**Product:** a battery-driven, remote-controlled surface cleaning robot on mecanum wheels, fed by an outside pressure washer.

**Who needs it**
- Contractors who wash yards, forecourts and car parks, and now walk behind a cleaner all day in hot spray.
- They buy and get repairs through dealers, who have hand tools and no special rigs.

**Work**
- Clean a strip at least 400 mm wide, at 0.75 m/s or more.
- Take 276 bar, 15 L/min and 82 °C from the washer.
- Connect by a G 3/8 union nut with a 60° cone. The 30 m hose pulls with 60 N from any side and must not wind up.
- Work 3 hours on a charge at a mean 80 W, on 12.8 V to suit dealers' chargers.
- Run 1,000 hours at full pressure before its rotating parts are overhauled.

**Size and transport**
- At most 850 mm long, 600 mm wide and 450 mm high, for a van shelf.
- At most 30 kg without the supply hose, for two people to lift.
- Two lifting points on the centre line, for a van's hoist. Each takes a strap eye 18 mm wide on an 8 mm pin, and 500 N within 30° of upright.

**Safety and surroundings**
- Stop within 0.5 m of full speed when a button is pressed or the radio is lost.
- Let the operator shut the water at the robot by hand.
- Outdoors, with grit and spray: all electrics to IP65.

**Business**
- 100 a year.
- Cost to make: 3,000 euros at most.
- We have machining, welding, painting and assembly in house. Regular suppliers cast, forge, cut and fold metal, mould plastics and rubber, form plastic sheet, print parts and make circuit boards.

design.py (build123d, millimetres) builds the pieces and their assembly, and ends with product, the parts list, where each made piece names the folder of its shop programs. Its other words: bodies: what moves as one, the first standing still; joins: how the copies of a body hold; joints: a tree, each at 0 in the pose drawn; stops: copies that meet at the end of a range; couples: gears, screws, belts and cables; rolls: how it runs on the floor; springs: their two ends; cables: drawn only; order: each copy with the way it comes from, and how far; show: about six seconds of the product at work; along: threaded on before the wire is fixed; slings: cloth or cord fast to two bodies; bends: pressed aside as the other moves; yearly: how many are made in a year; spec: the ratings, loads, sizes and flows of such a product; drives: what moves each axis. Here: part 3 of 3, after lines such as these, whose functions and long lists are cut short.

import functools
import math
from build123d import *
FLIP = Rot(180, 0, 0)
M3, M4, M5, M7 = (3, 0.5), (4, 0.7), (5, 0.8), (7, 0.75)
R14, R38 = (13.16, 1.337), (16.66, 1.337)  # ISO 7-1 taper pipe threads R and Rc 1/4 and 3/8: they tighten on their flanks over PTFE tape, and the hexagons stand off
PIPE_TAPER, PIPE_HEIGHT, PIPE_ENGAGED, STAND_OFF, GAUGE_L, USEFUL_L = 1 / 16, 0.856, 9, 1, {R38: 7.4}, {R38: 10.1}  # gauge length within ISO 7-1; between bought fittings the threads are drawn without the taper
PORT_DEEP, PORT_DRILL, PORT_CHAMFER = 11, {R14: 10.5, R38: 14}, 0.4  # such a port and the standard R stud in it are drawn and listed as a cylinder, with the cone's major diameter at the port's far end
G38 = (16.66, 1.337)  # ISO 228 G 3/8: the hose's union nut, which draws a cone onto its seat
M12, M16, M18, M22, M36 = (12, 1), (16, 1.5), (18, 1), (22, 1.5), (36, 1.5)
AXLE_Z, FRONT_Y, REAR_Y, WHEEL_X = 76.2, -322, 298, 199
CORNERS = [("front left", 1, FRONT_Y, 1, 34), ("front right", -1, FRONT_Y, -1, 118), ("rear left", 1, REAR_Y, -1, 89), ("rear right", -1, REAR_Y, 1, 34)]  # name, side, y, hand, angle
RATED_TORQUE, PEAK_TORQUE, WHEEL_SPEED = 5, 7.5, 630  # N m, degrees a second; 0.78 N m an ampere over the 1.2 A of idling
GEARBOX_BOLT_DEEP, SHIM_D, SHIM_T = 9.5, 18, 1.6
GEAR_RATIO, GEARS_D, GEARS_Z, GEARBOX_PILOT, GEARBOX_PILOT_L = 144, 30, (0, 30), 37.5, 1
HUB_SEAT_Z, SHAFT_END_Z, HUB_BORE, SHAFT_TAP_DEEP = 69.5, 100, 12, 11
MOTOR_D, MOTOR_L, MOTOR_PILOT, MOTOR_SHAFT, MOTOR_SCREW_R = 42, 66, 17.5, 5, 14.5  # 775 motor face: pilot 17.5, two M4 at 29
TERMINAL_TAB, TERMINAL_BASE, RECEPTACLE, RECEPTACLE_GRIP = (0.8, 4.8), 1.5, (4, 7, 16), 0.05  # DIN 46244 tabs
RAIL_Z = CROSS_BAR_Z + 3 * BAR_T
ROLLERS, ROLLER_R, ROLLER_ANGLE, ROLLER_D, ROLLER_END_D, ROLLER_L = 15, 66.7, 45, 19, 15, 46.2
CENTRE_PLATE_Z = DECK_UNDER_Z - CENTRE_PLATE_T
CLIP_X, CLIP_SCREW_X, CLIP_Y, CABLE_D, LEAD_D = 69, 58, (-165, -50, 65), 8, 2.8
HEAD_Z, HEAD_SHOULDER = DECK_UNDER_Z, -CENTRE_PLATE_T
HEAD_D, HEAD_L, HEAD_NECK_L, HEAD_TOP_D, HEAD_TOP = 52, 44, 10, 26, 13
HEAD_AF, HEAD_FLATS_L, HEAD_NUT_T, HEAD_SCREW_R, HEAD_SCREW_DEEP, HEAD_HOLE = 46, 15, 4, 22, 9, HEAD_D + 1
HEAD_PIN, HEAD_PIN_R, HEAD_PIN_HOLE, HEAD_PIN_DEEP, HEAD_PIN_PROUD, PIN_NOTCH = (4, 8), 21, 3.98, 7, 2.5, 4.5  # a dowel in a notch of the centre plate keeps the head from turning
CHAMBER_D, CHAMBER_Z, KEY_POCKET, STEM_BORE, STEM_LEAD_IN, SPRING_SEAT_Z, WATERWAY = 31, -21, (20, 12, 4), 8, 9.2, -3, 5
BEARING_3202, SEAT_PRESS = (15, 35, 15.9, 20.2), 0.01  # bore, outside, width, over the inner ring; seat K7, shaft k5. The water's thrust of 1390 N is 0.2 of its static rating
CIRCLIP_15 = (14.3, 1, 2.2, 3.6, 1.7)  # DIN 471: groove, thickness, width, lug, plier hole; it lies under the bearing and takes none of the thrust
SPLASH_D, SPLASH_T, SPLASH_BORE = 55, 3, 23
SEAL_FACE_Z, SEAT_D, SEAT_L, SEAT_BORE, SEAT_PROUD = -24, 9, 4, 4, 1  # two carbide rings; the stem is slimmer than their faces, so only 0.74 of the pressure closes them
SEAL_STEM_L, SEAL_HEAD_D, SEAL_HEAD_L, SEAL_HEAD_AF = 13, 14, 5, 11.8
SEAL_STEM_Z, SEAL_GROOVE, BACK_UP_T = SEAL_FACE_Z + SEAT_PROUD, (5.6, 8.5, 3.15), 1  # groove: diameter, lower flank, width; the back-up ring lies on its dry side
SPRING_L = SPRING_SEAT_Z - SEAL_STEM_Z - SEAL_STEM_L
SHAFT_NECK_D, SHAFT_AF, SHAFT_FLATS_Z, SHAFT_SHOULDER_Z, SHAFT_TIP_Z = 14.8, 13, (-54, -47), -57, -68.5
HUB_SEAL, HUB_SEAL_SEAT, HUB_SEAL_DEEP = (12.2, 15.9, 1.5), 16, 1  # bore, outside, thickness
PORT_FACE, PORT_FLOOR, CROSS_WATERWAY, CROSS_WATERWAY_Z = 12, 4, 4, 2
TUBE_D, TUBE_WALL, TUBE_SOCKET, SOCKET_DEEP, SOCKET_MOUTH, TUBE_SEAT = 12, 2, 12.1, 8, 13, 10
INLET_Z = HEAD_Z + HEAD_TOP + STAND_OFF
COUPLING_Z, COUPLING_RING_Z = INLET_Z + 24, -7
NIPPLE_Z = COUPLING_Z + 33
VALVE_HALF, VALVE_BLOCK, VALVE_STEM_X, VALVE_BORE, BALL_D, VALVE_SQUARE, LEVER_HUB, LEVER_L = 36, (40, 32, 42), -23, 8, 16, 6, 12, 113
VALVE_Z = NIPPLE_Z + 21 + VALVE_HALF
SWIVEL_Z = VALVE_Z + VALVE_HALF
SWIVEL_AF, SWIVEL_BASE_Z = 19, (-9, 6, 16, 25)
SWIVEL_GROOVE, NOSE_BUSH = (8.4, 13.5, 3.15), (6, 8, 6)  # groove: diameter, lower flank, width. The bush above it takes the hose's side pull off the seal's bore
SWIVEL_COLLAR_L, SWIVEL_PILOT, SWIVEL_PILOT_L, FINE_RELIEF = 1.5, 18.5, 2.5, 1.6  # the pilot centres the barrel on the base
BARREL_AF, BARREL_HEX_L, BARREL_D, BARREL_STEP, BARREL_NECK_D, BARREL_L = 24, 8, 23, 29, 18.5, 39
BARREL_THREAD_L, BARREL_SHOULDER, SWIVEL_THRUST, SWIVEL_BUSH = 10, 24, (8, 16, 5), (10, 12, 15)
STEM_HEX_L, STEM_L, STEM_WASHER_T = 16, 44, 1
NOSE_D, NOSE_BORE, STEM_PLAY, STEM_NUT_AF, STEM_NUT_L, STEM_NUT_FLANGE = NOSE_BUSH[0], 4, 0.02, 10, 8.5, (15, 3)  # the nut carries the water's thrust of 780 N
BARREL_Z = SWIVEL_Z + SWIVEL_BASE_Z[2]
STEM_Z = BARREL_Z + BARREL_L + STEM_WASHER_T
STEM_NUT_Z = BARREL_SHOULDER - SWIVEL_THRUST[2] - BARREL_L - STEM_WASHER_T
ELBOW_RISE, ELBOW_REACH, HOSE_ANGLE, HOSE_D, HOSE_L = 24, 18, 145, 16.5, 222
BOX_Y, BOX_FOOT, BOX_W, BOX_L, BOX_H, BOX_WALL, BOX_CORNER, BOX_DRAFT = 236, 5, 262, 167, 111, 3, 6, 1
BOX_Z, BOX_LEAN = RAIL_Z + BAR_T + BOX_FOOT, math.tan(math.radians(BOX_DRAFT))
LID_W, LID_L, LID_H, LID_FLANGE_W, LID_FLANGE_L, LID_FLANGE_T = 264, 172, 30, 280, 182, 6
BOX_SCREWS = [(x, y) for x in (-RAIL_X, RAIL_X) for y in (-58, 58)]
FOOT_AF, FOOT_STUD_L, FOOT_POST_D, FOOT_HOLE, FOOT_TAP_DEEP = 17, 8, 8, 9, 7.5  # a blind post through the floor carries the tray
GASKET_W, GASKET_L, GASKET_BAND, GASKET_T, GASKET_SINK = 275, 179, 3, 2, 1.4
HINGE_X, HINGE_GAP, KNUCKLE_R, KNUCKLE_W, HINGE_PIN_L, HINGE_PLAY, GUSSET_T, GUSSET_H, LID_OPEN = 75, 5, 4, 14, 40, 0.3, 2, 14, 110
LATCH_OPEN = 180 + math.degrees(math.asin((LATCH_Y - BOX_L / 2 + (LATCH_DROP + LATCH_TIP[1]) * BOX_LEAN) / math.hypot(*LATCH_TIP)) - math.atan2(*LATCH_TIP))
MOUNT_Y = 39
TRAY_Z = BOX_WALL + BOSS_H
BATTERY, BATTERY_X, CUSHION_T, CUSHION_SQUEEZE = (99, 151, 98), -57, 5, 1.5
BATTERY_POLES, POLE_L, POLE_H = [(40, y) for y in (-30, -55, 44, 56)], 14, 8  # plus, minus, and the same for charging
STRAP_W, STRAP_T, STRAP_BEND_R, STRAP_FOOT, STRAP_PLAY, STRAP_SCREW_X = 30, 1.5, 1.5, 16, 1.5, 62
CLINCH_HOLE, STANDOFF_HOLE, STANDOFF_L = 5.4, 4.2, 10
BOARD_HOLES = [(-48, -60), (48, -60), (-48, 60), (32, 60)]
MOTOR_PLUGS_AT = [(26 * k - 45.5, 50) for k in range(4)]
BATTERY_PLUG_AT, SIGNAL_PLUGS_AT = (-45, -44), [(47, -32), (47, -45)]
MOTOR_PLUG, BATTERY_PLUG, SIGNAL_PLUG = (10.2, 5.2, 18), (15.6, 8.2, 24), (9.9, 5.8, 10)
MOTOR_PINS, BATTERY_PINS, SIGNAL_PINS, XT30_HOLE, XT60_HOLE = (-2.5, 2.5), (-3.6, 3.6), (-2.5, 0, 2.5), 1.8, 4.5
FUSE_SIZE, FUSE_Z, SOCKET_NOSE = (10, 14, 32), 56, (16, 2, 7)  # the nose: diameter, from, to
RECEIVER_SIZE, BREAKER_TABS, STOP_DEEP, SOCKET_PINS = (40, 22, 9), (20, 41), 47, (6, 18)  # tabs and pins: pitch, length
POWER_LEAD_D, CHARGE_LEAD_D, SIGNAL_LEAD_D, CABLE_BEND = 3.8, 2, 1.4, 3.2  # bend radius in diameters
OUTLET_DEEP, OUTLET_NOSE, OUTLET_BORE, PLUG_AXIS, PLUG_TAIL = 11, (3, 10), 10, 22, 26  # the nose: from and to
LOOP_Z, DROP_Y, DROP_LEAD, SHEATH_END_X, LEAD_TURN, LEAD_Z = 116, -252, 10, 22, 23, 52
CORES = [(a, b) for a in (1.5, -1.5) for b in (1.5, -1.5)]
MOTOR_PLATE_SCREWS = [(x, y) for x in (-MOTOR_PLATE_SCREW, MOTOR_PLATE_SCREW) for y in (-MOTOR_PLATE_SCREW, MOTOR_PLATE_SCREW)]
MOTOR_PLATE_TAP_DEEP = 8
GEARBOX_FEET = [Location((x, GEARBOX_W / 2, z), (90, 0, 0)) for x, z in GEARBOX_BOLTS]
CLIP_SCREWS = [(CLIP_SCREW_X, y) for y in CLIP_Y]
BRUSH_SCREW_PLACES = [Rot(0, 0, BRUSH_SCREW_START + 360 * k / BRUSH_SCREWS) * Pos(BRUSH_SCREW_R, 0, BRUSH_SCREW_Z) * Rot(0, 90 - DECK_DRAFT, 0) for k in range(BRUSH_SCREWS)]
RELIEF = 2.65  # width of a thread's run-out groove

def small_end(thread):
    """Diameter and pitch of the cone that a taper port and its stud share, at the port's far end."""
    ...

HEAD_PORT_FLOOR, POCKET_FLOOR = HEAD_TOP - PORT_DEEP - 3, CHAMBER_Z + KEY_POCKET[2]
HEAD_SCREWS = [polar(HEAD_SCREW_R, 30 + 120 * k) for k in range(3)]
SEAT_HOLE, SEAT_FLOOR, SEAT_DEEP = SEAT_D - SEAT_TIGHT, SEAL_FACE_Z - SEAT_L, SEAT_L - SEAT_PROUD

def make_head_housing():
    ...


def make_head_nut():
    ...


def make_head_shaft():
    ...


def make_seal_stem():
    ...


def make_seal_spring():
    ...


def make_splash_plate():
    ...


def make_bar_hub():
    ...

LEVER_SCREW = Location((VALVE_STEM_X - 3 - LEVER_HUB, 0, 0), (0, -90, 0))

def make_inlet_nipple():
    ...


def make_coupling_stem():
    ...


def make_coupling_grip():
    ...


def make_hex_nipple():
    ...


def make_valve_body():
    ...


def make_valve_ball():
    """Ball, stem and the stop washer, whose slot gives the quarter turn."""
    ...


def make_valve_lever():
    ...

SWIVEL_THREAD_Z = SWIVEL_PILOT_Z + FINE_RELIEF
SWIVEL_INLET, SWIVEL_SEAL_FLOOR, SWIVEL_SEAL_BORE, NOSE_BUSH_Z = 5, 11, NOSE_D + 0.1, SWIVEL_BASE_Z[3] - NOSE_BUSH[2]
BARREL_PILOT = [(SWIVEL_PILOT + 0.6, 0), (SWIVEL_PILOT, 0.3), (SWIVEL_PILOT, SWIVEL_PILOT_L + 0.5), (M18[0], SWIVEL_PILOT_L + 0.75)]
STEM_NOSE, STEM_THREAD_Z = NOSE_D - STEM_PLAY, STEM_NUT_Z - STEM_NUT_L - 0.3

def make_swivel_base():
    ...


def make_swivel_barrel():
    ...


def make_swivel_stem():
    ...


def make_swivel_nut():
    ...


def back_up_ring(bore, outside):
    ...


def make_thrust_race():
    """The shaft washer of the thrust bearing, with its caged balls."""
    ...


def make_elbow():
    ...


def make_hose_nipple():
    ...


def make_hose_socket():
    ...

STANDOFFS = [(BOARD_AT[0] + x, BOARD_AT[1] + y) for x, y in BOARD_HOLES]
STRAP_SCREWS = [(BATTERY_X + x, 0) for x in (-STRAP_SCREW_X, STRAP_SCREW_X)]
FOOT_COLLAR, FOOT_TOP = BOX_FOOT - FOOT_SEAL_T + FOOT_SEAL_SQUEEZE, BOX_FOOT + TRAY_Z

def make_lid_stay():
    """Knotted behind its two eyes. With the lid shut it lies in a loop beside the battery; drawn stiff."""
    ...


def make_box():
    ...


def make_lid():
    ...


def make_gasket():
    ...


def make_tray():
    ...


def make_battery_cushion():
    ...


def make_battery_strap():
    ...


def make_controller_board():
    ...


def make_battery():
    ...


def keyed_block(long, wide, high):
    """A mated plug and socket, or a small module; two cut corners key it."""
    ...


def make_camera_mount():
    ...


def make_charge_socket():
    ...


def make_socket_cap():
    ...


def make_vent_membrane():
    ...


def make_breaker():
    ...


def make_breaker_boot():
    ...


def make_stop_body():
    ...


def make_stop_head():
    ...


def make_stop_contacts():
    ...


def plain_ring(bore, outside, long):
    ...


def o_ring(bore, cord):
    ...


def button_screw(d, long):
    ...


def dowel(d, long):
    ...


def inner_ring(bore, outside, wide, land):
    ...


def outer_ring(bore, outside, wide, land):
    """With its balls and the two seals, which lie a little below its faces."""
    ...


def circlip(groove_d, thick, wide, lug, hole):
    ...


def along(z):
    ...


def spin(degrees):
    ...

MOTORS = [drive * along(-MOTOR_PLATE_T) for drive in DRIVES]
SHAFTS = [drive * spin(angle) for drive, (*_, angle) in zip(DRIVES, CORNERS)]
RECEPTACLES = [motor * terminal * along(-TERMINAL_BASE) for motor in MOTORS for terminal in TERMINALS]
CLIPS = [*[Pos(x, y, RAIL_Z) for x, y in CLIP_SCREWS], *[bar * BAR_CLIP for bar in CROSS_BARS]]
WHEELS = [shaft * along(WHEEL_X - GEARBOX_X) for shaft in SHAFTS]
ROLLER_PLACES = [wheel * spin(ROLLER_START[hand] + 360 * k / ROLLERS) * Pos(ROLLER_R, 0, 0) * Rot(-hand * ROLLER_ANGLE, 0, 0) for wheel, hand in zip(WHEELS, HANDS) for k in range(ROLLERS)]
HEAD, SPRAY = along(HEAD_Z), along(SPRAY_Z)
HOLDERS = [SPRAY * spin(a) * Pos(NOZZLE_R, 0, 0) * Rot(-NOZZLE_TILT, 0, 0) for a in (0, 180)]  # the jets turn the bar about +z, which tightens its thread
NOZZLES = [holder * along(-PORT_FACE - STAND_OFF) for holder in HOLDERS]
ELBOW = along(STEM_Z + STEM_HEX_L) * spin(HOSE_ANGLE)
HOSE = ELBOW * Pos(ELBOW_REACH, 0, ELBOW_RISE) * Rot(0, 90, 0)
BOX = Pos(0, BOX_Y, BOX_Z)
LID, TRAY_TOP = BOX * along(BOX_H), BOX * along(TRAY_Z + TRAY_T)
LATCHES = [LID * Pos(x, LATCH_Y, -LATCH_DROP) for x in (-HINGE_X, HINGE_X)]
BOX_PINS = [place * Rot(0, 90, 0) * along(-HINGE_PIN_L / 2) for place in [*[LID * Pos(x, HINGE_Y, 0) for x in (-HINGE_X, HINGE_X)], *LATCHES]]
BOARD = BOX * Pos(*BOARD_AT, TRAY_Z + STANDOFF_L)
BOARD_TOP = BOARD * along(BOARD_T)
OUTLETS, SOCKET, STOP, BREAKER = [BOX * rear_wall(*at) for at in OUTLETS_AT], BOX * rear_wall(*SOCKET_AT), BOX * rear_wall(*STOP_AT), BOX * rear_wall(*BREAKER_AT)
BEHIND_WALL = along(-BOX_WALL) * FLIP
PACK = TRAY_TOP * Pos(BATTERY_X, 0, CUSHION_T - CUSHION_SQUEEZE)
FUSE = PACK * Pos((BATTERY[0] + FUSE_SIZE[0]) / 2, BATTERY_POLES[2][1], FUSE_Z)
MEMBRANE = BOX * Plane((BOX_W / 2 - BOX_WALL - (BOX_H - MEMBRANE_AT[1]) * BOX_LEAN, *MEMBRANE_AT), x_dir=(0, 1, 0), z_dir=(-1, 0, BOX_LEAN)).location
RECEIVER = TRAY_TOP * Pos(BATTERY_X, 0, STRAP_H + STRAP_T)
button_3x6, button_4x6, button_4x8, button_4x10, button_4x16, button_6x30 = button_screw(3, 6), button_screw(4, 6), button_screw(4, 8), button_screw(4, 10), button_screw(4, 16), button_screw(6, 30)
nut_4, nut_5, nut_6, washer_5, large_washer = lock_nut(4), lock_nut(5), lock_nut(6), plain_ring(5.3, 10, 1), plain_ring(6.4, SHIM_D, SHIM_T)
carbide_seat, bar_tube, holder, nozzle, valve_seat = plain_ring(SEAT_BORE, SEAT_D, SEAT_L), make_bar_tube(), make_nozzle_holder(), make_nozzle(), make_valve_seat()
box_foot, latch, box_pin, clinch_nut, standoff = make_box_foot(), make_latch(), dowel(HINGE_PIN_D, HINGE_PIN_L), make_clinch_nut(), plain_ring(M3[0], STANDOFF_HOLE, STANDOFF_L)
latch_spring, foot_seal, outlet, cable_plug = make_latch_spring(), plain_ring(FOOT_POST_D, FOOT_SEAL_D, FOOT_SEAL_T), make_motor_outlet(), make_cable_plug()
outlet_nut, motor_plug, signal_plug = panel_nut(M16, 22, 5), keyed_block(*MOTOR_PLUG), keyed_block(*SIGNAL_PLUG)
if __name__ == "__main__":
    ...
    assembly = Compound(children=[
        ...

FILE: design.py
        *[place * along(2) * button_4x10 for place in CLIPS[-2:]],  # Bar clip screw
        *[Pos(x, y, CENTRE_PLATE_Z) * FLIP * nut_4 for x, y in CLIP_SCREWS],  # Clip nut
        HEAD * make_head_housing(),  # Head housing-1
        HEAD * Pos(HEAD_PIN_R, 0, HEAD_SHOULDER + HEAD_PIN_PROUD - HEAD_PIN[1]) * dowel(*HEAD_PIN),  # Head pin-1
        along(RAIL_Z) * spin(8) * make_head_nut(),  # Head nut-1
        HEAD * along(SEAL_STEM_Z + SEAL_STEM_L) * make_seal_spring(),  # Seal spring-1
        HEAD * along(SEAL_STEM_Z) * make_seal_stem(),  # Seal stem-1
        HEAD * along(SEAL_STEM_Z + SEAL_GROOVE[1] + (BACK_UP_T + SEAL_GROOVE[2]) / 2) * o_ring(5.5, 1.5),  # Stem O-ring-1
        HEAD * along(SEAL_STEM_Z + SEAL_GROOVE[1]) * back_up_ring(SEAL_GROOVE[0], STEM_BORE),  # Stem back-up ring-1
        HEAD * make_head_shaft(),  # Head shaft-1
        *[HEAD * along(z) * carbide_seat for z in (SEAT_FLOOR, SEAL_FACE_Z)],  # Carbide seat
        HEAD * along(-HEAD_L) * outer_ring(*BEARING_3202),  # Head bearing outer-1
        HEAD * along(-HEAD_L) * inner_ring(*BEARING_3202),  # Head bearing inner-1
        HEAD * along(-HEAD_L - CIRCLIP_15[1]) * circlip(*CIRCLIP_15),  # Head circlip-1
        HEAD * along(-HEAD_L - SPLASH_T) * make_splash_plate(),  # Splash plate-1
        *[HEAD * Pos(x, y, -HEAD_L - SPLASH_T) * FLIP * button_4x10 for x, y in HEAD_SCREWS],  # Splash screw
        SPRAY * FLIP * make_bar_hub(),  # Bar hub-1
        HEAD * along(SHAFT_SHOULDER_Z - HUB_SEAL[2]) * plain_ring(*HUB_SEAL),  # Hub seal-1
        *[SPRAY * spin(a) * Rot(0, 90, 0) * along(TUBE_SEAT) * bar_tube for a in (0, 180)],  # Bar tube
        *[place * holder for place in HOLDERS],  # Nozzle holder
        *[place * nozzle for place in NOZZLES],  # Nozzle
        along(INLET_Z) * make_inlet_nipple(),  # Inlet nipple-1
        along(COUPLING_Z) * make_coupling_stem(),  # Coupling stem-1
        along(COUPLING_Z + COUPLING_RING_Z) * o_ring(11.5, 1.5),  # Coupling O-ring-1
        along(COUPLING_Z) * make_coupling_grip(),  # Coupling grip-1
        along(NIPPLE_Z) * spin(15) * make_hex_nipple(),  # Hex nipple-1
        along(VALVE_Z) * make_valve_body(),  # Valve body-1
        *[along(VALVE_Z) * end * valve_seat for end in (Rot(), FLIP)],  # Valve seat
        along(VALVE_Z) * make_valve_ball(),  # Valve ball-1
        along(VALVE_Z) * make_valve_lever(),  # Valve lever-1
        along(VALVE_Z) * LEVER_SCREW * button_screw(3, 12),  # Lever screw-1
        along(SWIVEL_Z) * make_swivel_base(),  # Swivel base-1
        along(SWIVEL_Z + SWIVEL_GROOVE[1] + 1) * o_ring(5.5, 1.5),  # Swivel O-ring-1
        along(SWIVEL_Z + SWIVEL_GROOVE[1] + SWIVEL_GROOVE[2] - BACK_UP_T) * back_up_ring(NOSE_D, SWIVEL_GROOVE[0]),  # Back-up ring-1

        along(SWIVEL_Z + NOSE_BUSH_Z) * plain_ring(NOSE_BUSH[0] + 0.02, *NOSE_BUSH[1:]),  # Nose bush-1
        along(BARREL_Z) * spin(20) * make_swivel_barrel(),  # Swivel barrel-1
        along(BARREL_Z + BARREL_L - SWIVEL_BUSH[2]) * plain_ring(SWIVEL_BUSH[0] + 0.02, *SWIVEL_BUSH[1:]),  # Swivel bush-1
        along(BARREL_Z + BARREL_SHOULDER - 1.5) * plain_ring(SWIVEL_THRUST[0] + 0.2, SWIVEL_THRUST[1], 1.5),  # Thrust bearing washer-1
        along(STEM_Z + STEM_NUT_Z) * make_thrust_race(),  # Thrust bearing race-1
        along(STEM_Z + STEM_NUT_Z) * make_swivel_nut(),  # Swivel nut-1
        along(BARREL_Z + BARREL_L) * plain_ring(SWIVEL_BUSH[0] + 0.5, 16, STEM_WASHER_T - 0.2),  # Swivel washer-1
        along(STEM_Z) * spin(10) * make_swivel_stem(),  # Swivel stem-1
        ELBOW * make_elbow(),  # Elbow-1
        HOSE * make_hose_nipple(),  # Hose nipple-1
        HOSE * along(10) * plain_ring(8, HOSE_D, HOSE_L),  # Hose-1
        HOSE * along(10 + HOSE_L) * make_hose_socket(),  # Hose socket-1
        *[BOX * Pos(x, y, -BOX_FOOT) * box_foot for x, y in BOX_SCREWS],  # Box foot
        *[BOX * Pos(x, y, FOOT_COLLAR - BOX_FOOT) * foot_seal for x, y in BOX_SCREWS],  # Foot seal
        BOX * make_box(),  # Box-1
        MEMBRANE * make_vent_membrane(),  # Vent membrane-1
        LID * along(GASKET_SINK - GASKET_T) * make_gasket(),  # Gasket-1
        LID * make_lid(),  # Lid-1
        LID * make_lid_stay(),  # Lid stay-1
        LID * Pos(0, MOUNT_Y, LID_H) * make_camera_mount(),  # Camera mount-1
        *[place * latch for place in LATCHES],  # Latch
        *[place * latch_spring for place in LATCHES],  # Latch spring
        *[place * box_pin for place in BOX_PINS],  # Box pin
        BOX * along(TRAY_Z) * make_tray(),  # Tray-1
        *[TRAY_TOP * Pos(x, y) * button_4x8 for x, y in BOX_SCREWS],  # Box screw
        *[BOX * Pos(x, y, TRAY_Z) * FLIP * clinch_nut for x, y in STRAP_SCREWS],  # Clinch nut
        *[BOX * Pos(x, y, TRAY_Z) * standoff for x, y in STANDOFFS],  # Standoff
        TRAY_TOP * Pos(BATTERY_X, 0) * make_battery_cushion(),  # Battery cushion-1
        PACK * make_battery(),  # Battery-1
        FUSE * spin(180) * keyed_block(*FUSE_SIZE),  # Charge fuse-1
        TRAY_TOP * Pos(BATTERY_X, 0) * make_battery_strap(),  # Battery strap-1
        *[TRAY_TOP * Pos(x, y, STRAP_T) * button_4x6 for x, y in STRAP_SCREWS],  # Strap screw
        BOARD * make_controller_board(),  # Controller board-1
        *[BOARD_TOP * Pos(x, y) * button_3x6 for x, y in BOARD_HOLES],  # Board screw
        *[BOARD_TOP * Pos(x, y) * motor_plug for x, y in MOTOR_PLUGS_AT],  # Motor plug
        BOARD_TOP * Pos(*BATTERY_PLUG_AT) * spin(90) * keyed_block(*BATTERY_PLUG),  # Battery plug-1
        *[BOARD_TOP * Pos(x, y) * spin(90) * signal_plug for x, y in SIGNAL_PLUGS_AT],  # Signal plug
        RECEIVER * keyed_block(*RECEIVER_SIZE),  # Receiver-1
        *[place * outlet for place in OUTLETS],  # Motor outlet
        *[place * cable_plug for place in OUTLETS],  # Cable plug
        *[place * BEHIND_WALL * outlet_nut for place in (*OUTLETS, SOCKET)],  # Panel nut
        SOCKET * make_charge_socket(),  # Charge socket-1
        SOCKET * make_socket_cap(),  # Socket cap-1
        BREAKER * make_breaker(),  # Breaker-1
        BREAKER * make_breaker_boot(),  # Breaker boot-1
        STOP * make_stop_body(),  # Stop body-1
        STOP * make_stop_head(),  # Stop head-1
        STOP * BEHIND_WALL * plain_ring(M22[0], 29, 6),  # Stop nut-1
        STOP * make_stop_contacts(),  # Stop contacts-1
    ])


# Product


def made(name, material, finish, **more):
    return {name: {"folder": name.lower().replace(" ", "_").replace("-", "_"), "material": material, "finish": finish, **more}}


def bought(name, what, material=None, finish=None, grams=None, **more):
    facts = {"bought": what, "material": material, "finish": finish, "grams": grams, **more}
    return {name: {word: fact for word, fact in facts.items() if fact is not None}}


def fastener(name, what):
    return bought(name, what, STAINLESS, "stainless steel")


def thread(male, size, start, end, at=(0, 0)):
    return {"male": male, "d": size[0], "pitch": size[1], "from": [*at, start], "to": [*at, end]}


def copies(name, count, group=0):
    """The names of the count copies that belong to one wheel, stage or roller."""
    return [f"{name}-{group * count + k + 1}" for k in range(count)]


def thread_at(size, place, start, end):
    """A tapped hole along the z of a place."""
    return {**thread(False, size, 0, 0), "from": point(place, z=start), "to": point(place, z=end)}


def point(place, x=0, y=0, z=0):
    return [round(v, 3) for v in (place * Pos(x, y, z)).position]


def way(place, x=0, y=0, z=1):
    return [round(v, 5) for v in (place * Pos(x, y, z)).position - place.position]


def hinge(name, on, place, **more):
    return {"name": name, "type": "hinge", "on": on, "moves": name, "at": point(place), "axis": way(place), **more}


def put(names, direction, travel):
    return {"put": [names] if isinstance(names, str) else names, "from": direction, "travel": travel}


def cable(d, colour, *corners):
    """Runs straight from corner to corner, and round each in an arc."""
    corners = [Vector(corner) for corner in corners]
    ways = [(b - a).normalized() for a, b in zip(corners, corners[1:])]
    through = [(corners[0], ways[0])]
    for corner, before, after in zip(corners[1:], ways, ways[1:]):
        back = CABLE_BEND * d * math.tan(math.radians(before.get_angle(after)) / 2)
        through += [(corner - before * back, before), (corner + after * back, after)]
    through.append((corners[-1], ways[-1]))
    return {"d": d, "finish": f"{colour} rubber", "through": [["frame", [round(v, 2) for v in at], [round(v, 4) for v in heading]] for at, heading in through]}


def group(name, *steps):
    return {"group": name, "steps": list(steps)}


def first(*names):
    return {"put": list(names)}


STEEL, ALUMINIUM, SHEET, STAINLESS, TURNED = "mild steel S235", "aluminium 6061-T6", "aluminium 5052-H32", "stainless steel 304", "stainless steel 303"
BLACK, BLACK_PLASTIC = "#1c1c1e paint", "#18181a plastic"
MOTOR = "brushed DC motor 775, 12 V, 15000 rpm, 150 W, with flux ring"
GEARHEAD = f"planetary gearbox 42 mm square, size 775, {GEAR_RATIO} to 1 in three stages, 12 N m, 300 N across its keyed 12 mm output, sealed"
JUNCTION_BOX = "hinged junction box 284 x 184 x 141, black ASA, IP65"
SNAP_LATCH = f"{JUNCTION_BOX}: its snap latch"
HEAD_BEARING = "double-row angular contact ball bearing 3202-2RS, 15 x 35 x 15.9, stainless, C 9.5 kN, C0 6.8 kN"
VALVE = "block ball valve Rc3/8, 500 bar, POM seats, FKM seals"
COUPLING = "screw coupling M22 x 1.5 to Rc3/8, with grip, 400 bar"
HOSE_LINE = "high-pressure hose DN8, 400 bar, 150 C, crimped ends: R3/8 male and a G3/8 union nut with a 60 degree cone"
STOP_BUTTON = "emergency stop button 22 mm, 30 mm head, twist release, 1 NC, IP65"
THRUST_BEARING = "thrust ball bearing F8-16M, 8 x 16 x 5, stainless"
LARGE_WASHER = "large washer ISO7093 M6, 18 x 1.6, stainless"

pieces = {
    **made("Cross bar", STEEL, BLACK), **made("Spacer", STEEL, BLACK), **made("Left rail", STEEL, BLACK), **made("Right rail", STEEL, BLACK),
    **bought("Gearbox housing", GEARHEAD, ALUMINIUM, "#14708f anodised aluminium", 274,
             threads=[*[thread(False, M3, 0, MOTOR_PLATE_TAP_DEEP, at) for at in MOTOR_PLATE_SCREWS], *[thread_at(M5, place, 0, GEARBOX_BOLT_DEEP) for place in GEARBOX_FEET]]),
    **bought("Output shaft", GEARHEAD, "stainless steel 420", "stainless steel", 190, threads=[thread(False, M5, SHAFT_END_Z, SHAFT_END_Z - SHAFT_TAP_DEEP)]),
    **bought("Gearbox cap", GEARHEAD, ALUMINIUM, "aluminium", 6), **bought("Shaft seal", GEARHEAD, "rubber NBR", "black rubber", 5.5), **bought("Motor pinion", GEARHEAD, "case-hardening steel 16MnCr5", "steel", 3),
    **bought("Motor plate", "motor plate of the 42 mm gearhead, for a 775 motor", ALUMINIUM, "aluminium", 19),
    **bought("Motor receptacle", "fully insulated push-on receptacle 4.8 x 0.8 with a locking tongue, for 1.5 mm2, 15 A", "PA6", "black plastic", 0.8),
    **bought("Motor", MOTOR, "steel", "zinc steel", 200, threads=[thread(False, M4, 0, -4, (x, 0)) for x in (-MOTOR_SCREW_R, MOTOR_SCREW_R)]),
    **bought("Motor flux ring", MOTOR, "steel", "#c4122c paint", 37), **bought("Motor rotor", MOTOR, "steel", "steel", 125),
    **fastener("Motor screw", "ISO7380 M4x6"), **fastener("Motor plate screw", "ISO4762 M3x12"),
    **bought("Drive shim", LARGE_WASHER, STAINLESS, "stainless steel", 2.8), **fastener("Drive washer", "ISO7089 M5"), **fastener("Drive bolt", "ISO4762 M5x20"),
    **bought("Key", "parallel key DIN6885 A 4 x 4 x 20, steel C45", "steel C45", "steel", 2.4),
    **made("Hub", ALUMINIUM, "aluminium"), **made("Hub washer", STAINLESS, "stainless steel"), **made("Wheel core", ALUMINIUM, "aluminium"),
    **made("Right-hand plate", SHEET, "aluminium"), **made("Left-hand plate", SHEET, "aluminium"),
    **fastener("Hub screw", "ISO4762 M5x12"), **fastener("Wheel bolt", "ISO4762 M5x20"), **fastener("Wheel nut", "ISO7040 M5"), **fastener("Plate screw", "ISO7380 M4x10"),
    **made("Roller core", "PA6-GF30", "#55504c plastic"), **made("Roller tread", "TPU", "#8c847b rubber"), **made("Roller sleeve", "brass C360", "brass"),
    **bought("Roller bush", "flanged plain bush 6 x 8 x 6, flange 12, acetal with PTFE, for wet running", "acetal (POM)", "dark grey plastic", 0.3),
    **fastener("Roller screw", "ISO4762 M4x60"), **fastener("Roller nut", "ISO10511 M4"),
    **made("Deck", "ABS", BLACK_PLASTIC), **made("Centre plate", STEEL, BLACK), **made("Deck sleeve", STEEL, "blackened steel"), **made("Head sleeve", STEEL, "blackened steel"), **made("Clevis lug", STEEL, "#3a3532 paint"),
    **fastener("Clevis bolt", "ISO4017 M8x20"), **bought("Dome nut", "DIN1587 M8", finish="blackened steel"),
    **bought("Brush ring", "brush ring for a 20 inch surface cleaner, nylon bristles in a PP band", "PP", "#121212 plastic", 480), **fastener("Brush screw", "TAPPING 4.8x13"),
    **fastener("Deck bolt", "ISO7380 M6x30"), **bought("Deck washer", LARGE_WASHER, STAINLESS, "stainless steel", 2.8), **fastener("Deck nut", "ISO7040 M6"),
    **bought("Cable clip", "nylon P-clip for an 8 mm cable, M4", "PA6", "black plastic", 0.7), **bought("Clip screw", "ISO7380 M4x16", finish="blackened steel"), **fastener("Clip nut", "ISO10511 M4"),
    **fastener("Bar clip screw", "ISO7380 M4x10"), **fastener("Head pin", "ISO2338 4x8"),
    **made("Head housing", "brass C360", "#26221f paint", threads=[thread(True, M36, HEAD_SHOULDER + RELIEF, HEAD_NECK_L), thread(False, small_end(R38), HEAD_TOP, HEAD_TOP - PORT_DEEP)]),
    **made("Head nut", STEEL, "blackened steel", threads=[thread(False, M36, 0, HEAD_NUT_T)]),
    **made("Seal spring", STAINLESS, "stainless steel"), **made("Seal stem", TURNED, "stainless steel"), **bought("Stem O-ring", "ORING 5.5x1.5", "rubber FKM"),  # the stem slides with its O-ring, which is 75 Shore A; the other O-rings are 90 Shore A
    **bought("Stem back-up ring", "split PTFE back-up ring 5.6 x 8 x 1", "PTFE", "white plastic", 0.1, flexible=True),
    **made("Head shaft", TURNED, "stainless steel", threads=[thread(True, M12, SHAFT_TIP_Z, SHAFT_SHOULDER_Z - FINE_RELIEF)]),
    **bought("Carbide seat", "ground and lapped seal ring 4 x 9 x 4, outside h6, nickel-bound tungsten carbide", "tungsten carbide", "dark steel", 3),
    **bought("Head bearing outer", HEAD_BEARING, "stainless steel 420", "stainless steel", 50), **bought("Head bearing inner", HEAD_BEARING, "stainless steel 420", "stainless steel", 16),
    **bought("Head circlip", "shaft circlip DIN 471 15 x 1, groove 14.3 x 1.1", "stainless spring steel 301", "stainless steel", 0.7, flexible=True), **made("Splash plate", STAINLESS, "stainless steel"), **fastener("Splash screw", "ISO7380 M4x10"),
    **made("Bar hub", STAINLESS, "stainless steel", threads=[thread(False, M12, HUB_SEAL_DEEP - PORT_FACE, PORT_DEEP - PORT_FACE)]), **made("Bar tube", STAINLESS, "stainless steel"),
    **bought("Hub seal", "copper sealing ring DIN 7603 A 12 x 16 x 1.5", "copper", "copper", 1.1),
    **made("Nozzle holder", STAINLESS, "stainless steel", threads=[thread(False, small_end(R14), -PORT_FACE, PORT_DEEP - PORT_FACE)]),
    **bought("Nozzle", "flat-fan nozzle R1/4, 25 degrees, size 2.0, hardened stainless, 300 bar", "stainless steel 420", "stainless steel", 16, threads=[thread(True, small_end(R14), 0, STAND_OFF + PIPE_ENGAGED)]),
    **bought("Inlet nipple", "brass nipple R3/8 to M22 x 1.5, 400 bar", "brass CW617N", "brass", 58, threads=[thread(True, small_end(R38), -STAND_OFF - PIPE_ENGAGED, 0), thread(True, M22, 9, 24)]),
    **bought("Coupling stem", COUPLING, "brass CW617N", "brass", 70, threads=[thread(False, R38, 33, 22)]),
    **bought("Coupling O-ring", "ORING 11.5x1.5", "rubber FKM"), **bought("Coupling grip", COUPLING, "brass CW617N", "black plastic", 35, threads=[thread(False, M22, -12, 0)]),  # a brass nut in a plastic grip, drawn as one
    **bought("Hex nipple", "brass hexagon nipple R3/8, 400 bar", "brass CW617N", "brass", 55, threads=[thread(True, R38, -9, 5), thread(True, R38, 12, 29)]),
    **bought("Valve body", VALVE, "stainless steel 316", "zinc steel", 450, threads=[thread(False, R38, end * VALVE_HALF, end * (VALVE_HALF - 12)) for end in (-1, 1)]),
    **bought("Valve seat", VALVE, "acetal (POM)", "white plastic", 1), **bought("Valve lever", VALVE, "zinc", "chrome", 85), **fastener("Lever screw", "ISO7380 M3x12"),
    **bought("Valve ball", VALVE, "stainless steel 316", "chrome", 25, threads=[thread_at(M3, LEVER_SCREW, VALVE_SQUARE - LEVER_HUB, -LEVER_HUB - 2)]),
    **made("Swivel base", "brass C360", "nickel", threads=[thread(True, R38, SWIVEL_BASE_Z[0], SWIVEL_BASE_Z[0] + USEFUL_L[R38]), thread(True, M18, SWIVEL_THREAD_Z, SWIVEL_BASE_Z[3])]),
    **bought("Swivel O-ring", "ORING 5.5x1.5", "rubber FKM"), **bought("Back-up ring", "split PTFE back-up ring 6 x 8.4 x 1", "PTFE", "white plastic", 0.1, flexible=True),
    **made("Swivel barrel", TURNED, "stainless steel", threads=[thread(False, M18, BARREL_PILOT[-1][1], BARREL_THREAD_L)]),
    **bought("Swivel bush", "wrapped bush 10 x 12 x 15, bronze with PTFE", "phosphor bronze", "bronze", 4.3), **bought("Nose bush", "wrapped bush 6 x 8 x 6, bronze with PTFE", "phosphor bronze", "bronze", 1.1),
    **bought("Thrust bearing washer", THRUST_BEARING, "stainless steel 420", "stainless steel", 1.6), **bought("Thrust bearing race", THRUST_BEARING, "stainless steel 420", "stainless steel", 2.4),
    **made("Swivel nut", "brass C360", "brass", threads=[thread(False, M7, -STEM_NUT_L, 0)]),
    **bought("Swivel washer", "PTFE washer 10.5 x 16 x 0.8", "PTFE", "white plastic", 0.3),
    **made("Swivel stem", TURNED, "stainless steel", threads=[thread(False, small_end(R14), STEM_HEX_L, STEM_HEX_L - PORT_DEEP), thread(True, M7, STEM_THREAD_Z, STEM_NUT_Z - FINE_RELIEF)]),
    **bought("Elbow", "elbow R1/4 male to Rc3/8 female, stainless, 400 bar", "stainless steel 316", "stainless steel", 70, threads=[thread(True, small_end(R14), -PIPE_ENGAGED, 9), {**thread(False, R38, 0, 0), "from": [ELBOW_REACH, 0, ELBOW_RISE], "to": [ELBOW_REACH - 11, 0, ELBOW_RISE]}]),
    **bought("Hose nipple", HOSE_LINE, "stainless steel 316", "stainless steel", 35, threads=[thread(True, R38, -9, 2)]), **bought("Hose", HOSE_LINE, "rubber NBR", "#232323 rubber", 85),
    **bought("Hose socket", HOSE_LINE, "stainless steel 316", "stainless steel", 75, threads=[thread(False, G38, 32, 20)]),
    **made("Box foot", TURNED, "stainless steel", threads=[thread(True, M5, -FOOT_STUD_L, -FINE_RELIEF), thread(False, M4, FOOT_TOP, FOOT_TOP - FOOT_TAP_DEEP)]),
    **bought("Foot seal", "sealing washer 8 x 16 x 2, EPDM, 50 Shore A", "rubber EPDM", "black rubber", 0.4),
    **bought("Box", f"{JUNCTION_BOX}: its base, drilled to order", "ASA", BLACK_PLASTIC, 470), **bought("Lid", f"{JUNCTION_BOX}: its lid", "ASA", BLACK_PLASTIC, 240),
    **bought("Latch", SNAP_LATCH, "ASA", BLACK_PLASTIC, 6), **bought("Latch spring", SNAP_LATCH, "stainless spring steel 301", "stainless steel", 0.6, flexible=True),
    **bought("Gasket", f"{JUNCTION_BOX}: its gasket, of soft closed-cell foam, 14 kPa at 25%", "foam", "black foam", 1),
    **bought("Lid stay", "braided polyester cord 3 mm, 1.5 kN", "polyester cord", "black fabric", 2),
    **bought("Camera mount", "action-camera buckle on a flat adhesive shoe", "PC", "black plastic", 20), **bought("Box pin", "knurled hinge pin 4 x 40, stainless", TURNED, "stainless steel", 3.9),
    **made("Tray", SHEET, "aluminium"), **fastener("Box screw", "ISO7380 M4x8"), **bought("Clinch nut", "CLINCH M4"), **bought("Standoff", f"STANDOFF M3x{STANDOFF_L}"),
    **made("Battery cushion", "foam", "black foam"), **made("Battery strap", SHEET, "aluminium"), **fastener("Strap screw", "ISO7380 M4x6"),
    **bought("Battery", "LiFePO4 battery pack 12.8 V 24 Ah, 50 A, with protection board, thermistor and leads", "ABS", "#24487c plastic", 2600),
    **bought("Charge fuse", "in-line holder with a mini blade fuse, 32 V 7.5 A", "PA6", "black plastic", 6), **bought("Vent membrane", "self-adhesive vent 22 x 22, IP67: an ePTFE film on a polyester backing", "PET", "black plastic", 0.1),
    **made("Controller board", "FR4", "green"), **fastener("Board screw", "ISO7380 M3x6"),
    **bought("Motor plug", "XT30 board socket with its keyed plug, 15 A", "PA6", "yellow plastic", 2), **bought("Battery plug", "XT60 board socket with its keyed plug, 45 A", "PA6", "yellow plastic", 7),
    **bought("Signal plug", "JST XH 3-way board header with its keyed plug", "PA6", "white plastic", 0.6), **bought("Receiver", "2.4 GHz radio receiver, 5 V, PPM output with failsafe", "ABS", "black plastic", 10),
    **bought("Motor outlet", "keyed 4-pin panel socket M16 with its sealing ring, 15 A, IP68", "PA6", "black plastic", 6, threads=[thread(True, M16, 0, 2 - OUTLET_DEEP), thread(True, M16, *OUTLET_NOSE)]),
    **bought("Cable plug", "keyed 4-pin angled plug with a coupling nut, 15 A, IP68, for an 8 mm cable", "PA6", "black plastic", 14, threads=[thread(False, M16, OUTLET_NOSE[0] + 0.5, OUTLET_NOSE[1])]),
    **bought("Panel nut", "panel locknut M16 x 1.5", "PA6", "black plastic", 1.3, threads=[thread(False, M16, 0, 5)]),
    **bought("Charge socket", "round 2-pin panel socket M16, 10 A, IP67, for push-on leads", "zinc", "nickel", 9, threads=[thread(True, M16, 0, -10)]),
    **bought("Socket cap", "push-on sealing cap 16 mm", "rubber EPDM", "black rubber", 1.3),
    **bought("Breaker", "panel circuit breaker with toggle switch, 32 V 35 A", "PBT-GF30", "black plastic", 28, threads=[thread(True, M12, -BOX_WALL, 10 - BOX_WALL)]),
    **bought("Breaker boot", "sealing boot with nut M12 x 1, for a toggle", "PA6", "black plastic", 4, threads=[thread(False, M12, 0, 7)]),
    **bought("Stop body", STOP_BUTTON, "PA6", "yellow plastic", 14, threads=[thread(True, M22, -13, -0.5)]), **bought("Stop head", STOP_BUTTON, "PA6", "red plastic", 9),
    **bought("Stop nut", STOP_BUTTON, "PA6", "grey plastic", 4, threads=[thread(False, M22, 0, 6)]), **bought("Stop contacts", STOP_BUTTON, "PA6", "grey plastic", 17),
}

ABOVE, BELOW, BEHIND, AHEAD = [0, 0, 1], [0, 0, -1], [0, 1, 0], [0, -1, 0]
bodies, joins, joints, couples, drives, treads = {"frame": []}, [], [], [], [], []

# Screws and nuts without a nylon insert are set with medium-strength thread locker, which is kept off the plastics.
# The frame is welded round the seams of its four corner stacks.
order = [first(*copies("Cross bar", 2)), put(copies("Spacer", 4), ABOVE, 20), put(copies("Spacer", 4, 1), ABOVE, 20), put(["Left rail-1", "Right rail-1"], ABOVE, 20)]
for i, (_, side, y, _, _) in enumerate(CORNERS):
    joins += [[f"Spacer-{i + 1}", f"Cross bar-{i // 2 + 1}", "weld"], [f"Spacer-{i + 5}", f"Spacer-{i + 1}", "weld"], ["Left rail-1" if side > 0 else "Right rail-1", f"Spacer-{i + 5}", "weld"]]

# Each drive: the motor takes the gearhead's plate and pinion, and is screwed to its housing.
for i, (corner, side, y, hand, _) in enumerate(CORNERS):
    n, wheel, rotor_name, out, back = i + 1, f"{corner} wheel", f"{corner} rotor", [side, 0, 0], [-side, 0, 0]
    plates = copies("Right-hand plate" if hand > 0 else "Left-hand plate", 2, i // 2)
    bodies[rotor_name] = [f"Motor rotor-{n}", f"Motor pinion-{n}"]
    bodies[wheel] = [*[f"{name}-{n}" for name in ("Output shaft", "Key", "Hub", "Hub washer", "Hub screw", "Wheel core")], *plates,
                     *[copy for name, count in (("Wheel bolt", 6), ("Wheel nut", 6), ("Plate screw", 6), ("Roller sleeve", ROLLERS), ("Roller screw", ROLLERS), ("Roller nut", ROLLERS)) for copy in copies(name, count, i)]]
    joints += [hinge(wheel, "frame", WHEELS[i]), hinge(rotor_name, "frame", MOTORS[i])]
    joins += [[f"Motor pinion-{n}", f"Motor rotor-{n}", "press"], *[[copy, f"Motor-{n}", "press"] for copy in copies("Motor receptacle", 2, i)]]
    couples.append({"follows": rotor_name, "drive": wheel, "ratio": GEAR_RATIO, "between": [f"Motor pinion-{n}", f"Output shaft-{n}"], "unit": True})
    drives.append({"joint": wheel, "by": [f"Motor-{n}", f"Motor rotor-{n}"], "rated": RATED_TORQUE, "peak": PEAK_TORQUE, "speed": WHEEL_SPEED})
    order += [
        group(f"{corner} drive", first(f"Gearbox housing-{n}", f"Gearbox cap-{n}", f"Output shaft-{n}", f"Shaft seal-{n}"),
              group(f"{corner} motor", first(f"Motor-{n}", f"Motor flux ring-{n}", f"Motor rotor-{n}"), put(f"Motor plate-{n}", out, 15), put(copies("Motor screw", 2, i), out, 15), put(f"Motor pinion-{n}", out, 12)),
              put(f"@{corner} motor", back, 15), put(copies("Motor plate screw", 4, i), back, 80), put(f"Key-{n}", way(SHAFTS[i], 1, 0, 0), 6), put(copies("Drive shim", 4, i), ABOVE, 5)),
        put(f"@{corner} drive", BELOW, 50), put(copies("Drive washer", 4, i), ABOVE, 35), put(copies("Drive bolt", 4, i), ABOVE, 45), put(copies("Motor receptacle", 2, i), back, 8)]
order += [put(copies("Cable clip", len(CLIPS))[-2:], BEHIND, 15), put(copies("Bar clip screw", 2), BEHIND, 15)]

# The deck is built aside with the rotary head and the spray bar, and goes under the rails.
bodies["spray bar"] = ["Head shaft-1", "Carbide seat-1", "Head bearing inner-1", "Head circlip-1", "Hub seal-1", "Bar hub-1", *[copy for name in ("Bar tube", "Nozzle holder", "Nozzle") for copy in copies(name, 2)]]
bodies["seal stem"] = ["Seal stem-1", "Stem O-ring-1", "Stem back-up ring-1", "Carbide seat-2"]  # floats on its spring, and follows the seat as it wears
joints += [hinge("spray bar", "frame", HEAD), {**hinge("seal stem", "frame", HEAD, range=[0, POCKET_FLOOR - SEAL_STEM_Z - SEAL_HEAD_L]), "type": "slide"}]
joins += [["Carbide seat-1", "Head shaft-1", "press"], ["Carbide seat-2", "Seal stem-1", "press"]]  # home on the sockets' floors, wetted with sealant; their faces are then lapped flat again
joins += [["Head bearing inner-1", "Head shaft-1", "press"], ["Head bearing outer-1", "Head housing-1", "press"], ["Head pin-1", "Head housing-1", "press"]]
joins += [[f"Bar tube-{k}", other, "weld"] for k in (1, 2) for other in ("Bar hub-1", f"Nozzle holder-{k}")]  # TIG, all round
order += [
    group("deck", first("Deck-1"), put("Centre plate-1", BELOW, 95), put([*copies("Deck sleeve", 12), "Head sleeve-1"], ABOVE, 10),
          put(copies("Clevis lug", 4), BELOW, 130), put(copies("Clevis bolt", 8), BELOW, 100), put(copies("Dome nut", 8), ABOVE, 20),
          put(copies("Cable clip", len(CLIP_Y)), ABOVE, 15), put(copies("Clip screw", len(CLIP_Y)), ABOVE, 20), put(copies("Clip nut", len(CLIP_Y)), BELOW, 90),
          group("head", first("Head housing-1"), put("Head pin-1", ABOVE, 20), put("Seal spring-1", BELOW, 50),
                group("stem", first("Seal stem-1"), put("Carbide seat-2", BELOW, 8), put("Stem back-up ring-1", ABOVE, 8), put("Stem O-ring-1", ABOVE, 8)), put("@stem", BELOW, 45),
                group("cartridge", first("Head shaft-1"), put("Carbide seat-1", ABOVE, 8), put(["Head bearing outer-1", "Head bearing inner-1"], BELOW, 42), put("Head circlip-1", BELOW, 25)),
                put("@cartridge", BELOW, 28), put("Splash plate-1", BELOW, 25), put(copies("Splash screw", 3), BELOW, 25)),
          put("@head", BELOW, 110), put("Head nut-1", ABOVE, 20),
          group("bar", first("Bar hub-1"), put("Bar tube-1", [1, 0, 0], 12), put("Bar tube-2", [-1, 0, 0], 12), put("Nozzle holder-1", [1, 0, 0], 12), put("Nozzle holder-2", [-1, 0, 0], 12),
                *[put(f"Nozzle-{k + 1}", way(place, z=-1), 15) for k, place in enumerate(HOLDERS)], put("Hub seal-1", ABOVE, 10)),
          put("@bar", BELOW, 35), put("Brush ring-1", BELOW, 45), *[put(f"Brush screw-{k + 1}", way(place), 20) for k, place in enumerate(BRUSH_SCREW_PLACES)]),
    put("@deck", BELOW, 130), put(copies("Deck bolt", 4), ABOVE, 30), put(copies("Deck washer", 4), BELOW, 130), put(copies("Deck nut", 4), BELOW, 130)]

# Each wheel: a roller turns on a sleeve that its screw clamps between two tabs.
for i, (corner, side, y, hand, _) in enumerate(CORNERS):
    n, out, back, rollers = i + 1, [side, 0, 0], [-side, 0, 0], []
    plates = copies("Right-hand plate" if hand > 0 else "Left-hand plate", 2, i // 2)
    for k in range(ROLLERS * i, ROLLERS * n):
        name, place, bushes = f"{corner} roller {k % ROLLERS + 1}", ROLLER_PLACES[k], copies("Roller bush", 2, k)
        core = f"Roller core-{k + 1}"
        bodies[name] = [core, f"Roller tread-{k + 1}", *bushes]
        joints.append(hinge(name, f"{corner} wheel", place))
        joins += [[f"Roller tread-{k + 1}", core, "overmould"], *[[copy, core, "press"] for copy in bushes]]
        rollers += [group(name, first(core), put(f"Roller tread-{k + 1}", way(place), 50), put(bushes[0], way(place), 8), put(bushes[1], way(place, z=-1), 8), put(f"Roller sleeve-{k + 1}", way(place), 52)),  # the tread is moulded on, not pushed on
                    put(f"@{name}", way(place, 1, 0, 0), 25), put(f"Roller screw-{k + 1}", way(place, z=-1), 65), put(f"Roller nut-{k + 1}", way(place), 12)]
    treads.append([f"{corner} wheel", *copies("Roller tread", ROLLERS, i)])
    order += [
        group(f"{corner} wheel", first(f"Wheel core-{n}"), put(plates[0], out, 15), put(copies("Plate screw", 3, 2 * i), out, 15), put(plates[1], back, 15), put(copies("Plate screw", 3, 2 * i + 1), back, 15),
              *rollers, put(f"Hub-{n}", back, 35), put(copies("Wheel bolt", 6, i), back, 45), put(copies("Wheel nut", 6, i), out, 30)),
        put(f"@{corner} wheel", out, 40), put(f"Hub washer-{n}", out, 30), put(f"Hub screw-{n}", out, 40)]

# The box with its electrics.
bodies |= {"lid": ["Lid-1", "Gasket-1", "Camera mount-1"], "right latch": ["Latch-1", "Latch spring-1"], "left latch": ["Latch-2", "Latch spring-2"], "stop button": ["Stop head-1"]}
LATCH_NAMES, OUTSIDE, INSIDE = ["right latch", "left latch"], way(STOP), way(STOP, z=-1)
joints += [hinge("lid", "frame", BOX_PINS[0], range=[0, LID_OPEN], holds_by="hand", after={**dict.fromkeys(LATCH_NAMES, 90), "swivel": 90}),
           *[hinge(name, "frame", place * Rot(0, -90, 0), range=[0, round(LATCH_OPEN, 1)], holds_by=[f"Latch spring-{k + 1}", "Lid-1"]) for k, (name, place) in enumerate(zip(LATCH_NAMES, LATCHES))],
           {**hinge("stop button", "frame", STOP * FLIP, range=[0, 5]), "type": "slide"}]  # it latches, and a twist frees it; only the push is listed
plugs = [*copies("Motor plug", 4), "Battery plug-1", *copies("Signal plug", 2)]
joins += [["Camera mount-1", "Lid-1", "glue"], ["Gasket-1", "Lid-1", "glue"], ["Battery cushion-1", "Tray-1", "glue"], ["Receiver-1", "Battery strap-1", "glue"],
          ["Charge fuse-1", "Battery-1", "glue"], ["Vent membrane-1", "Box-1", "glue"]]  # self-adhesive
joins += [[pin, "Box-1", "press"] for pin in copies("Box pin", 4)] + [[copy, "Tray-1", "press"] for copy in copies("Clinch nut", 2) + copies("Standoff", 4)] + [["Socket cap-1", "Charge socket-1", "press"]]
joins += [[plug, "Controller board-1", "solder"] for plug in plugs]  # only the socket is soldered, and its plug pulls out; each pair is drawn as one
order += [
    put(copies("Box foot", 4), ABOVE, 12), put(copies("Foot seal", 4), ABOVE, 12), put("Box-1", ABOVE, 20), put("Vent membrane-1", way(MEMBRANE), 10),
    group("tray", first("Tray-1"), put(copies("Clinch nut", 2), BELOW, 5), put(copies("Standoff", 4), BELOW, 15), put("Battery cushion-1", ABOVE, 8)), put("@tray", ABOVE, 115), put(copies("Box screw", 4), ABOVE, 135),
    put(copies("Motor outlet", 2), OUTSIDE, 15), put("Charge socket-1", OUTSIDE, 25), put(copies("Panel nut", 3), INSIDE, 20), put("Socket cap-1", OUTSIDE, 10), put(copies("Cable plug", 2), OUTSIDE, 12),
    group("board", first("Controller board-1"), put(plugs, ABOVE, 10)), put("@board", ABOVE, 110), put(copies("Board screw", 4), ABOVE, 110),
    put("Breaker-1", INSIDE, 28), put("Breaker boot-1", OUTSIDE, 25), put(["Stop body-1", "Stop head-1"], OUTSIDE, 20), put("Stop nut-1", INSIDE, 15), put("Stop contacts-1", INSIDE, 10),
    group("pack", first("Battery-1"), put("Charge fuse-1", [1, 0, 0], 10)), put("@pack", ABOVE, 110), put("Battery strap-1", ABOVE, 115), put(copies("Strap screw", 2), ABOVE, 115), put("Receiver-1", ABOVE, 10),
    group("lid", first("Lid-1"), put("Gasket-1", BELOW, 12), put("Camera mount-1", ABOVE, 10)), put("@lid", ABOVE, 20), *[put(bodies[name], BEHIND, 20) for name in LATCH_NAMES], put(["Box pin-1", "Box pin-3"], [-1, 0, 0], 45), put(["Box pin-2", "Box pin-4"], [1, 0, 0], 45),
    {"put": ["Lid stay-1"], "in_place": "tied"}]

# The riser is screwed together upward.
bodies |= {"valve": ["Valve ball-1", "Valve lever-1", "Lever screw-1"], "swivel": ["Swivel stem-1", "Thrust bearing race-1", "Swivel nut-1", "Elbow-1", "Hose nipple-1", "Hose-1", "Hose socket-1"]}
joints += [hinge("valve", "frame", along(VALVE_Z) * Rot(0, -90, 0), range=[0, 90], holds_by=["Valve ball-1", "Valve seat-1"]), hinge("swivel", "frame", along(STEM_Z))]
joins += [["Swivel bush-1", "Swivel barrel-1", "press"], ["Nose bush-1", "Swivel base-1", "press"], ["Hose nipple-1", "Hose-1", "crimp"], ["Hose socket-1", "Hose-1", "crimp"]]  # the hose bends; drawn stiff and straight
order += [
    put("Inlet nipple-1", ABOVE, 15), group("coupling", first("Coupling stem-1", "Coupling grip-1"), put("Coupling O-ring-1", BELOW, 10)), put("@coupling", ABOVE, 20), put("Hex nipple-1", ABOVE, 15),
    put(["Valve body-1", *copies("Valve seat", 2), "Valve ball-1", "Valve lever-1"], ABOVE, 15), put("Lever screw-1", way(LEVER_SCREW), 15),
    group("swivel base", first("Swivel base-1"), put("Back-up ring-1", ABOVE, 14), put("Swivel O-ring-1", ABOVE, 14), put("Nose bush-1", ABOVE, 8)), put("@swivel base", ABOVE, 15),
    group("swivel", first("Swivel barrel-1"), put("Swivel bush-1", ABOVE, 15), put("Swivel washer-1", ABOVE, 5), put("Swivel stem-1", ABOVE, 50),
          put(["Thrust bearing washer-1", "Thrust bearing race-1"], BELOW, 30), put("Swivel nut-1", BELOW, 28)),
    put("@swivel", ABOVE, 15), put("Elbow-1", ABOVE, 15), put(["Hose nipple-1", "Hose-1", "Hose socket-1"], way(HOSE), 15)]

# Supply rails
#   12.8 V battery rail: LiFePO4 pack, 24 Ah, 50 A, with its own protection and thermistor -> 35 A breaker (the main switch) -> XT60, in 4 mm2 leads.
#   12.8 V motor rail: from the battery rail through the 70 A relay K1 on the board; 30 A with all four at their rating, 44 A for a second.
#     Its 3.8 mF are charged through the stop button and 50 ohm. The controller pulls K1 in once the rail is within 1.5 V of the battery and the sticks are centred, and never if the rail stayed up with K1 off.
#     What the motors give back passes the open K1 through two 15 A diodes into the battery, so that the rail stays a diode's drop over it.
#     If a full pack refuses that, a comparator puts four 1.2 ohm, 10 W wire-wound resistors on the board across the rail from 16 V up, without the controller.
#   5 V logic rail: L7805 on the battery rail, 0.1 A, for the ATmega328P, the bridges' amplifiers and gates, and the receiver.
#   14.6 V charging: capped rear socket, 5 A -> 7.5 A fuse -> the pack's charging leads.
# Motors, each 7.6 A at its rating: 10 A blade fuse -> H-bridge of 45 A transistors -> 5 milliohm shunt -> XT30 plug -> outlet in the rear wall -> angled plug -> two 1.5 mm2 cores -> push-on receptacles.
#   The shunt lies in the motor's lead, so it reads the true current, driving or braking. The controller holds that to 11 A; at 13 A either way comparators turn the bridge off, without the controller.
#   Idle, a bridge brakes its motor within that limit and feeds the battery. Each has two polymer capacitors of its own for the ripple, switches at 15.7 kHz, and loses 1.3 W at the rating.
#   Rear left, rear right: J4, J5, four-core cable from the outer outlet. Front left, front right: J2, J3, four-core cable from the inner outlet, along the left rail.
#   Both cables and the outlets' leads are made up on the bench; the XT30 plugs pass the outlets' holes.
# Stop button: its opener, on plug J6, feeds both the coil of K1 and the gates ahead of all drivers. Pressed, it cuts the battery off and brakes all four drives, also with K1 welded or the controller hung.
# Receiver: plug J7; without frames for 0.2 s the bridges brake.
# Each motor's current, the voltages of both 12.8 V rails and the stop button go to the controller's inputs. There are no encoders, holding brakes or fans.
rear_tail, front_tail = [point(outlet, 0, -PLUG_TAIL, PLUG_AXIS) for outlet in OUTLETS]
clip_z = RAIL_Z + CABLE_D / 2 + 1
front_end, rear_end = [Vector(SHEATH_END_X, *point(clip, CLIP_X - CLIP_SCREW_X, 0, CABLE_D / 2 + 1)[1:]) for clip in CLIPS[-2:]]
cables = [cable(CABLE_D, "black", rear_tail, point(OUTLETS[0], 0, -PLUG_TAIL - DROP_LEAD, PLUG_AXIS), (rear_tail[0], rear_end.Y, rear_end.Z), rear_end),
          cable(CABLE_D, "black", front_tail, (*front_tail[:2], LOOP_Z), (CLIP_X, BOX_Y, clip_z), (CLIP_X, DROP_Y, clip_z), (CLIP_X, front_end.Y, front_end.Z), front_end)]
for i, (_, side, y, _, _) in enumerate(CORNERS):
    entry, sheath_end, plug = OUTLETS[y == FRONT_Y], front_end if y == FRONT_Y else rear_end, BOARD_TOP * Pos(MOTOR_PLUGS_AT[i])
    for pole, (a, b) in enumerate(CORES[i % 2 * 2:][:2]):
        terminal, pin = point(RECEPTACLES[2 * i + pole], z=-RECEPTACLE[2]), point(plug, MOTOR_PINS[pole], 0, MOTOR_PLUG[2])
        start, middle, turn = sheath_end + (0, a, b), -side * (1.5 + 3 * pole), point(entry, a, b, b - LEAD_TURN)
        cables += [cable(LEAD_D, "black", start, (middle, start.Y, start.Z), (middle, *terminal[1:]), terminal),
                   cable(LEAD_D, ("red", "black")[pole], point(entry, a, b, -OUTLET_DEEP), turn, (*turn[:2], BOX_Z + LEAD_Z), (*pin[:2], BOX_Z + LEAD_Z), pin)]
plus, minus, *charging = [Vector(point(PACK, x, y, BATTERY[2] + POLE_H / 2)) for x, y in BATTERY_POLES]
line, load = [Vector(point(BREAKER, 0, end * BREAKER_TABS[0] / 2, -BOX_WALL - BREAKER_TABS[1])) for end in (1, -1)]
plus_pin, minus_pin = [Vector(point(BOARD_TOP * Pos(BATTERY_PLUG_AT), 0, y, BATTERY_PLUG[2])) for y in BATTERY_PINS]
stop_plug, radio_plug = [[Vector(point(BOARD_TOP * Pos(at), 0, y, SIGNAL_PLUG[2])) for y in SIGNAL_PINS] for at in SIGNAL_PLUGS_AT]
cables += [cable(POWER_LEAD_D, "red", plus, plus + (80, 0, 0), line - (0, 30, 0), line), cable(POWER_LEAD_D, "red", load, load - (0, 30, 0), plus_pin + (0, 0, 24), plus_pin),
           cable(POWER_LEAD_D, "black", minus, (minus_pin.X, minus_pin.Y, minus.Z), minus_pin)]
fuse_out, fuse_in = [Vector(point(FUSE, z=z)) for z in (0, FUSE_SIZE[2])]
(charge_plus, charge_minus), (socket_plus, socket_minus) = charging, [Vector(point(SOCKET, end * SOCKET_PINS[0] / 2, 0, -SOCKET_PINS[1])) for end in (1, -1)]
cables += [cable(CHARGE_LEAD_D, "red", charge_plus, (fuse_in.X, fuse_in.Y, charge_plus.Z), fuse_in),
           cable(CHARGE_LEAD_D, "red", fuse_out, (fuse_out.X, fuse_out.Y, socket_plus.Z), (socket_plus.X, fuse_out.Y, socket_plus.Z), socket_plus),
           cable(CHARGE_LEAD_D, "black", charge_minus, (socket_minus.X, charge_minus.Y, charge_minus.Z), (socket_minus.X, charge_minus.Y, socket_minus.Z), socket_minus)]
for end, pin in zip((-1, 1), stop_plug[::2]):
    clamp = Vector(point(STOP, 0, 10 * end, -STOP_DEEP))
    cables.append(cable(SIGNAL_LEAD_D, "blue", clamp, clamp - (0, 15, 0), pin + (0, 0, 14), pin))
for y, pin, colour in zip(SIGNAL_PINS, radio_plug, ("black", "red", "white")):
    pad = Vector(point(RECEIVER, RECEIVER_SIZE[0] / 2, y, RECEIVER_SIZE[2] / 2))
    cables.append(cable(SIGNAL_LEAD_D, colour, pad, pad + (60, 0, 0), pin + (0, 0, 50), pin))

HOSE_MOUTH = point(HOSE, z=HOSE_L + 36)
spec = {
    "grams": 28200,
    "size": [524, 772, 398],
    "volts": 12.8,
    "watts": 80,  # mean draw at work
    "run_hours": 3,
    "mates": [["Hose socket-1", "G3/8"]],
    "flows": [{"of": "water", "bar": 276, "in": HOSE_MOUTH, "out": point(place, z=2), "open": {"valve": 0}, "shut": {"valve": 90}, "bore": 4} for place in NOZZLES],
    "loads": [{"on": "Elbow-1", "newtons": 60, "way": way(HOSE), "at": point(HOSE)},  # 30 m of full hose dragged over concrete
              *[{"joint": f"{corner} wheel", "newton_metres": PEAK_TORQUE} for corner, *_ in CORNERS]],
}

product = {
    "name": "Mecanum-wheeled surface cleaning robot",
    "yearly": 100,
    "pieces": pieces,
    "bodies": bodies,
    "joins": joins,
    "joints": joints,
    "couples": couples,
    "drives": drives,
    "stops": [{"joint": "lid", "at": 0, "between": ["Lid-1", "Box-1"]}],
    "bends": [[spring, "Lid-1"] for spring in copies("Latch spring", 2)],
    "slings": [["Lid stay-1", "frame", "lid"]],
    "rolls": {"along": AHEAD, "wheels": treads},  # it also runs sideways and turns on the spot
    "springs": [{"copy": "Seal spring-1", "from": ["seal stem", point(HEAD, z=SPRING_SEAT_Z - SPRING_L)], "to": ["frame", point(HEAD, z=SPRING_SEAT_Z)]}],
    "cables": cables,
    "spec": spec,
    "order": order,
    "show": [{"move": {"valve": 90}, "seconds": 0.8}, {"move": {"valve": 0}, "seconds": 0.8}, {"move": {"roll": 240, "spray bar": 720, "swivel": -55}, "seconds": 1.2}, {"move": {"roll": 0, "spray bar": 1440, "swivel": 0}, "seconds": 1.2}],
}
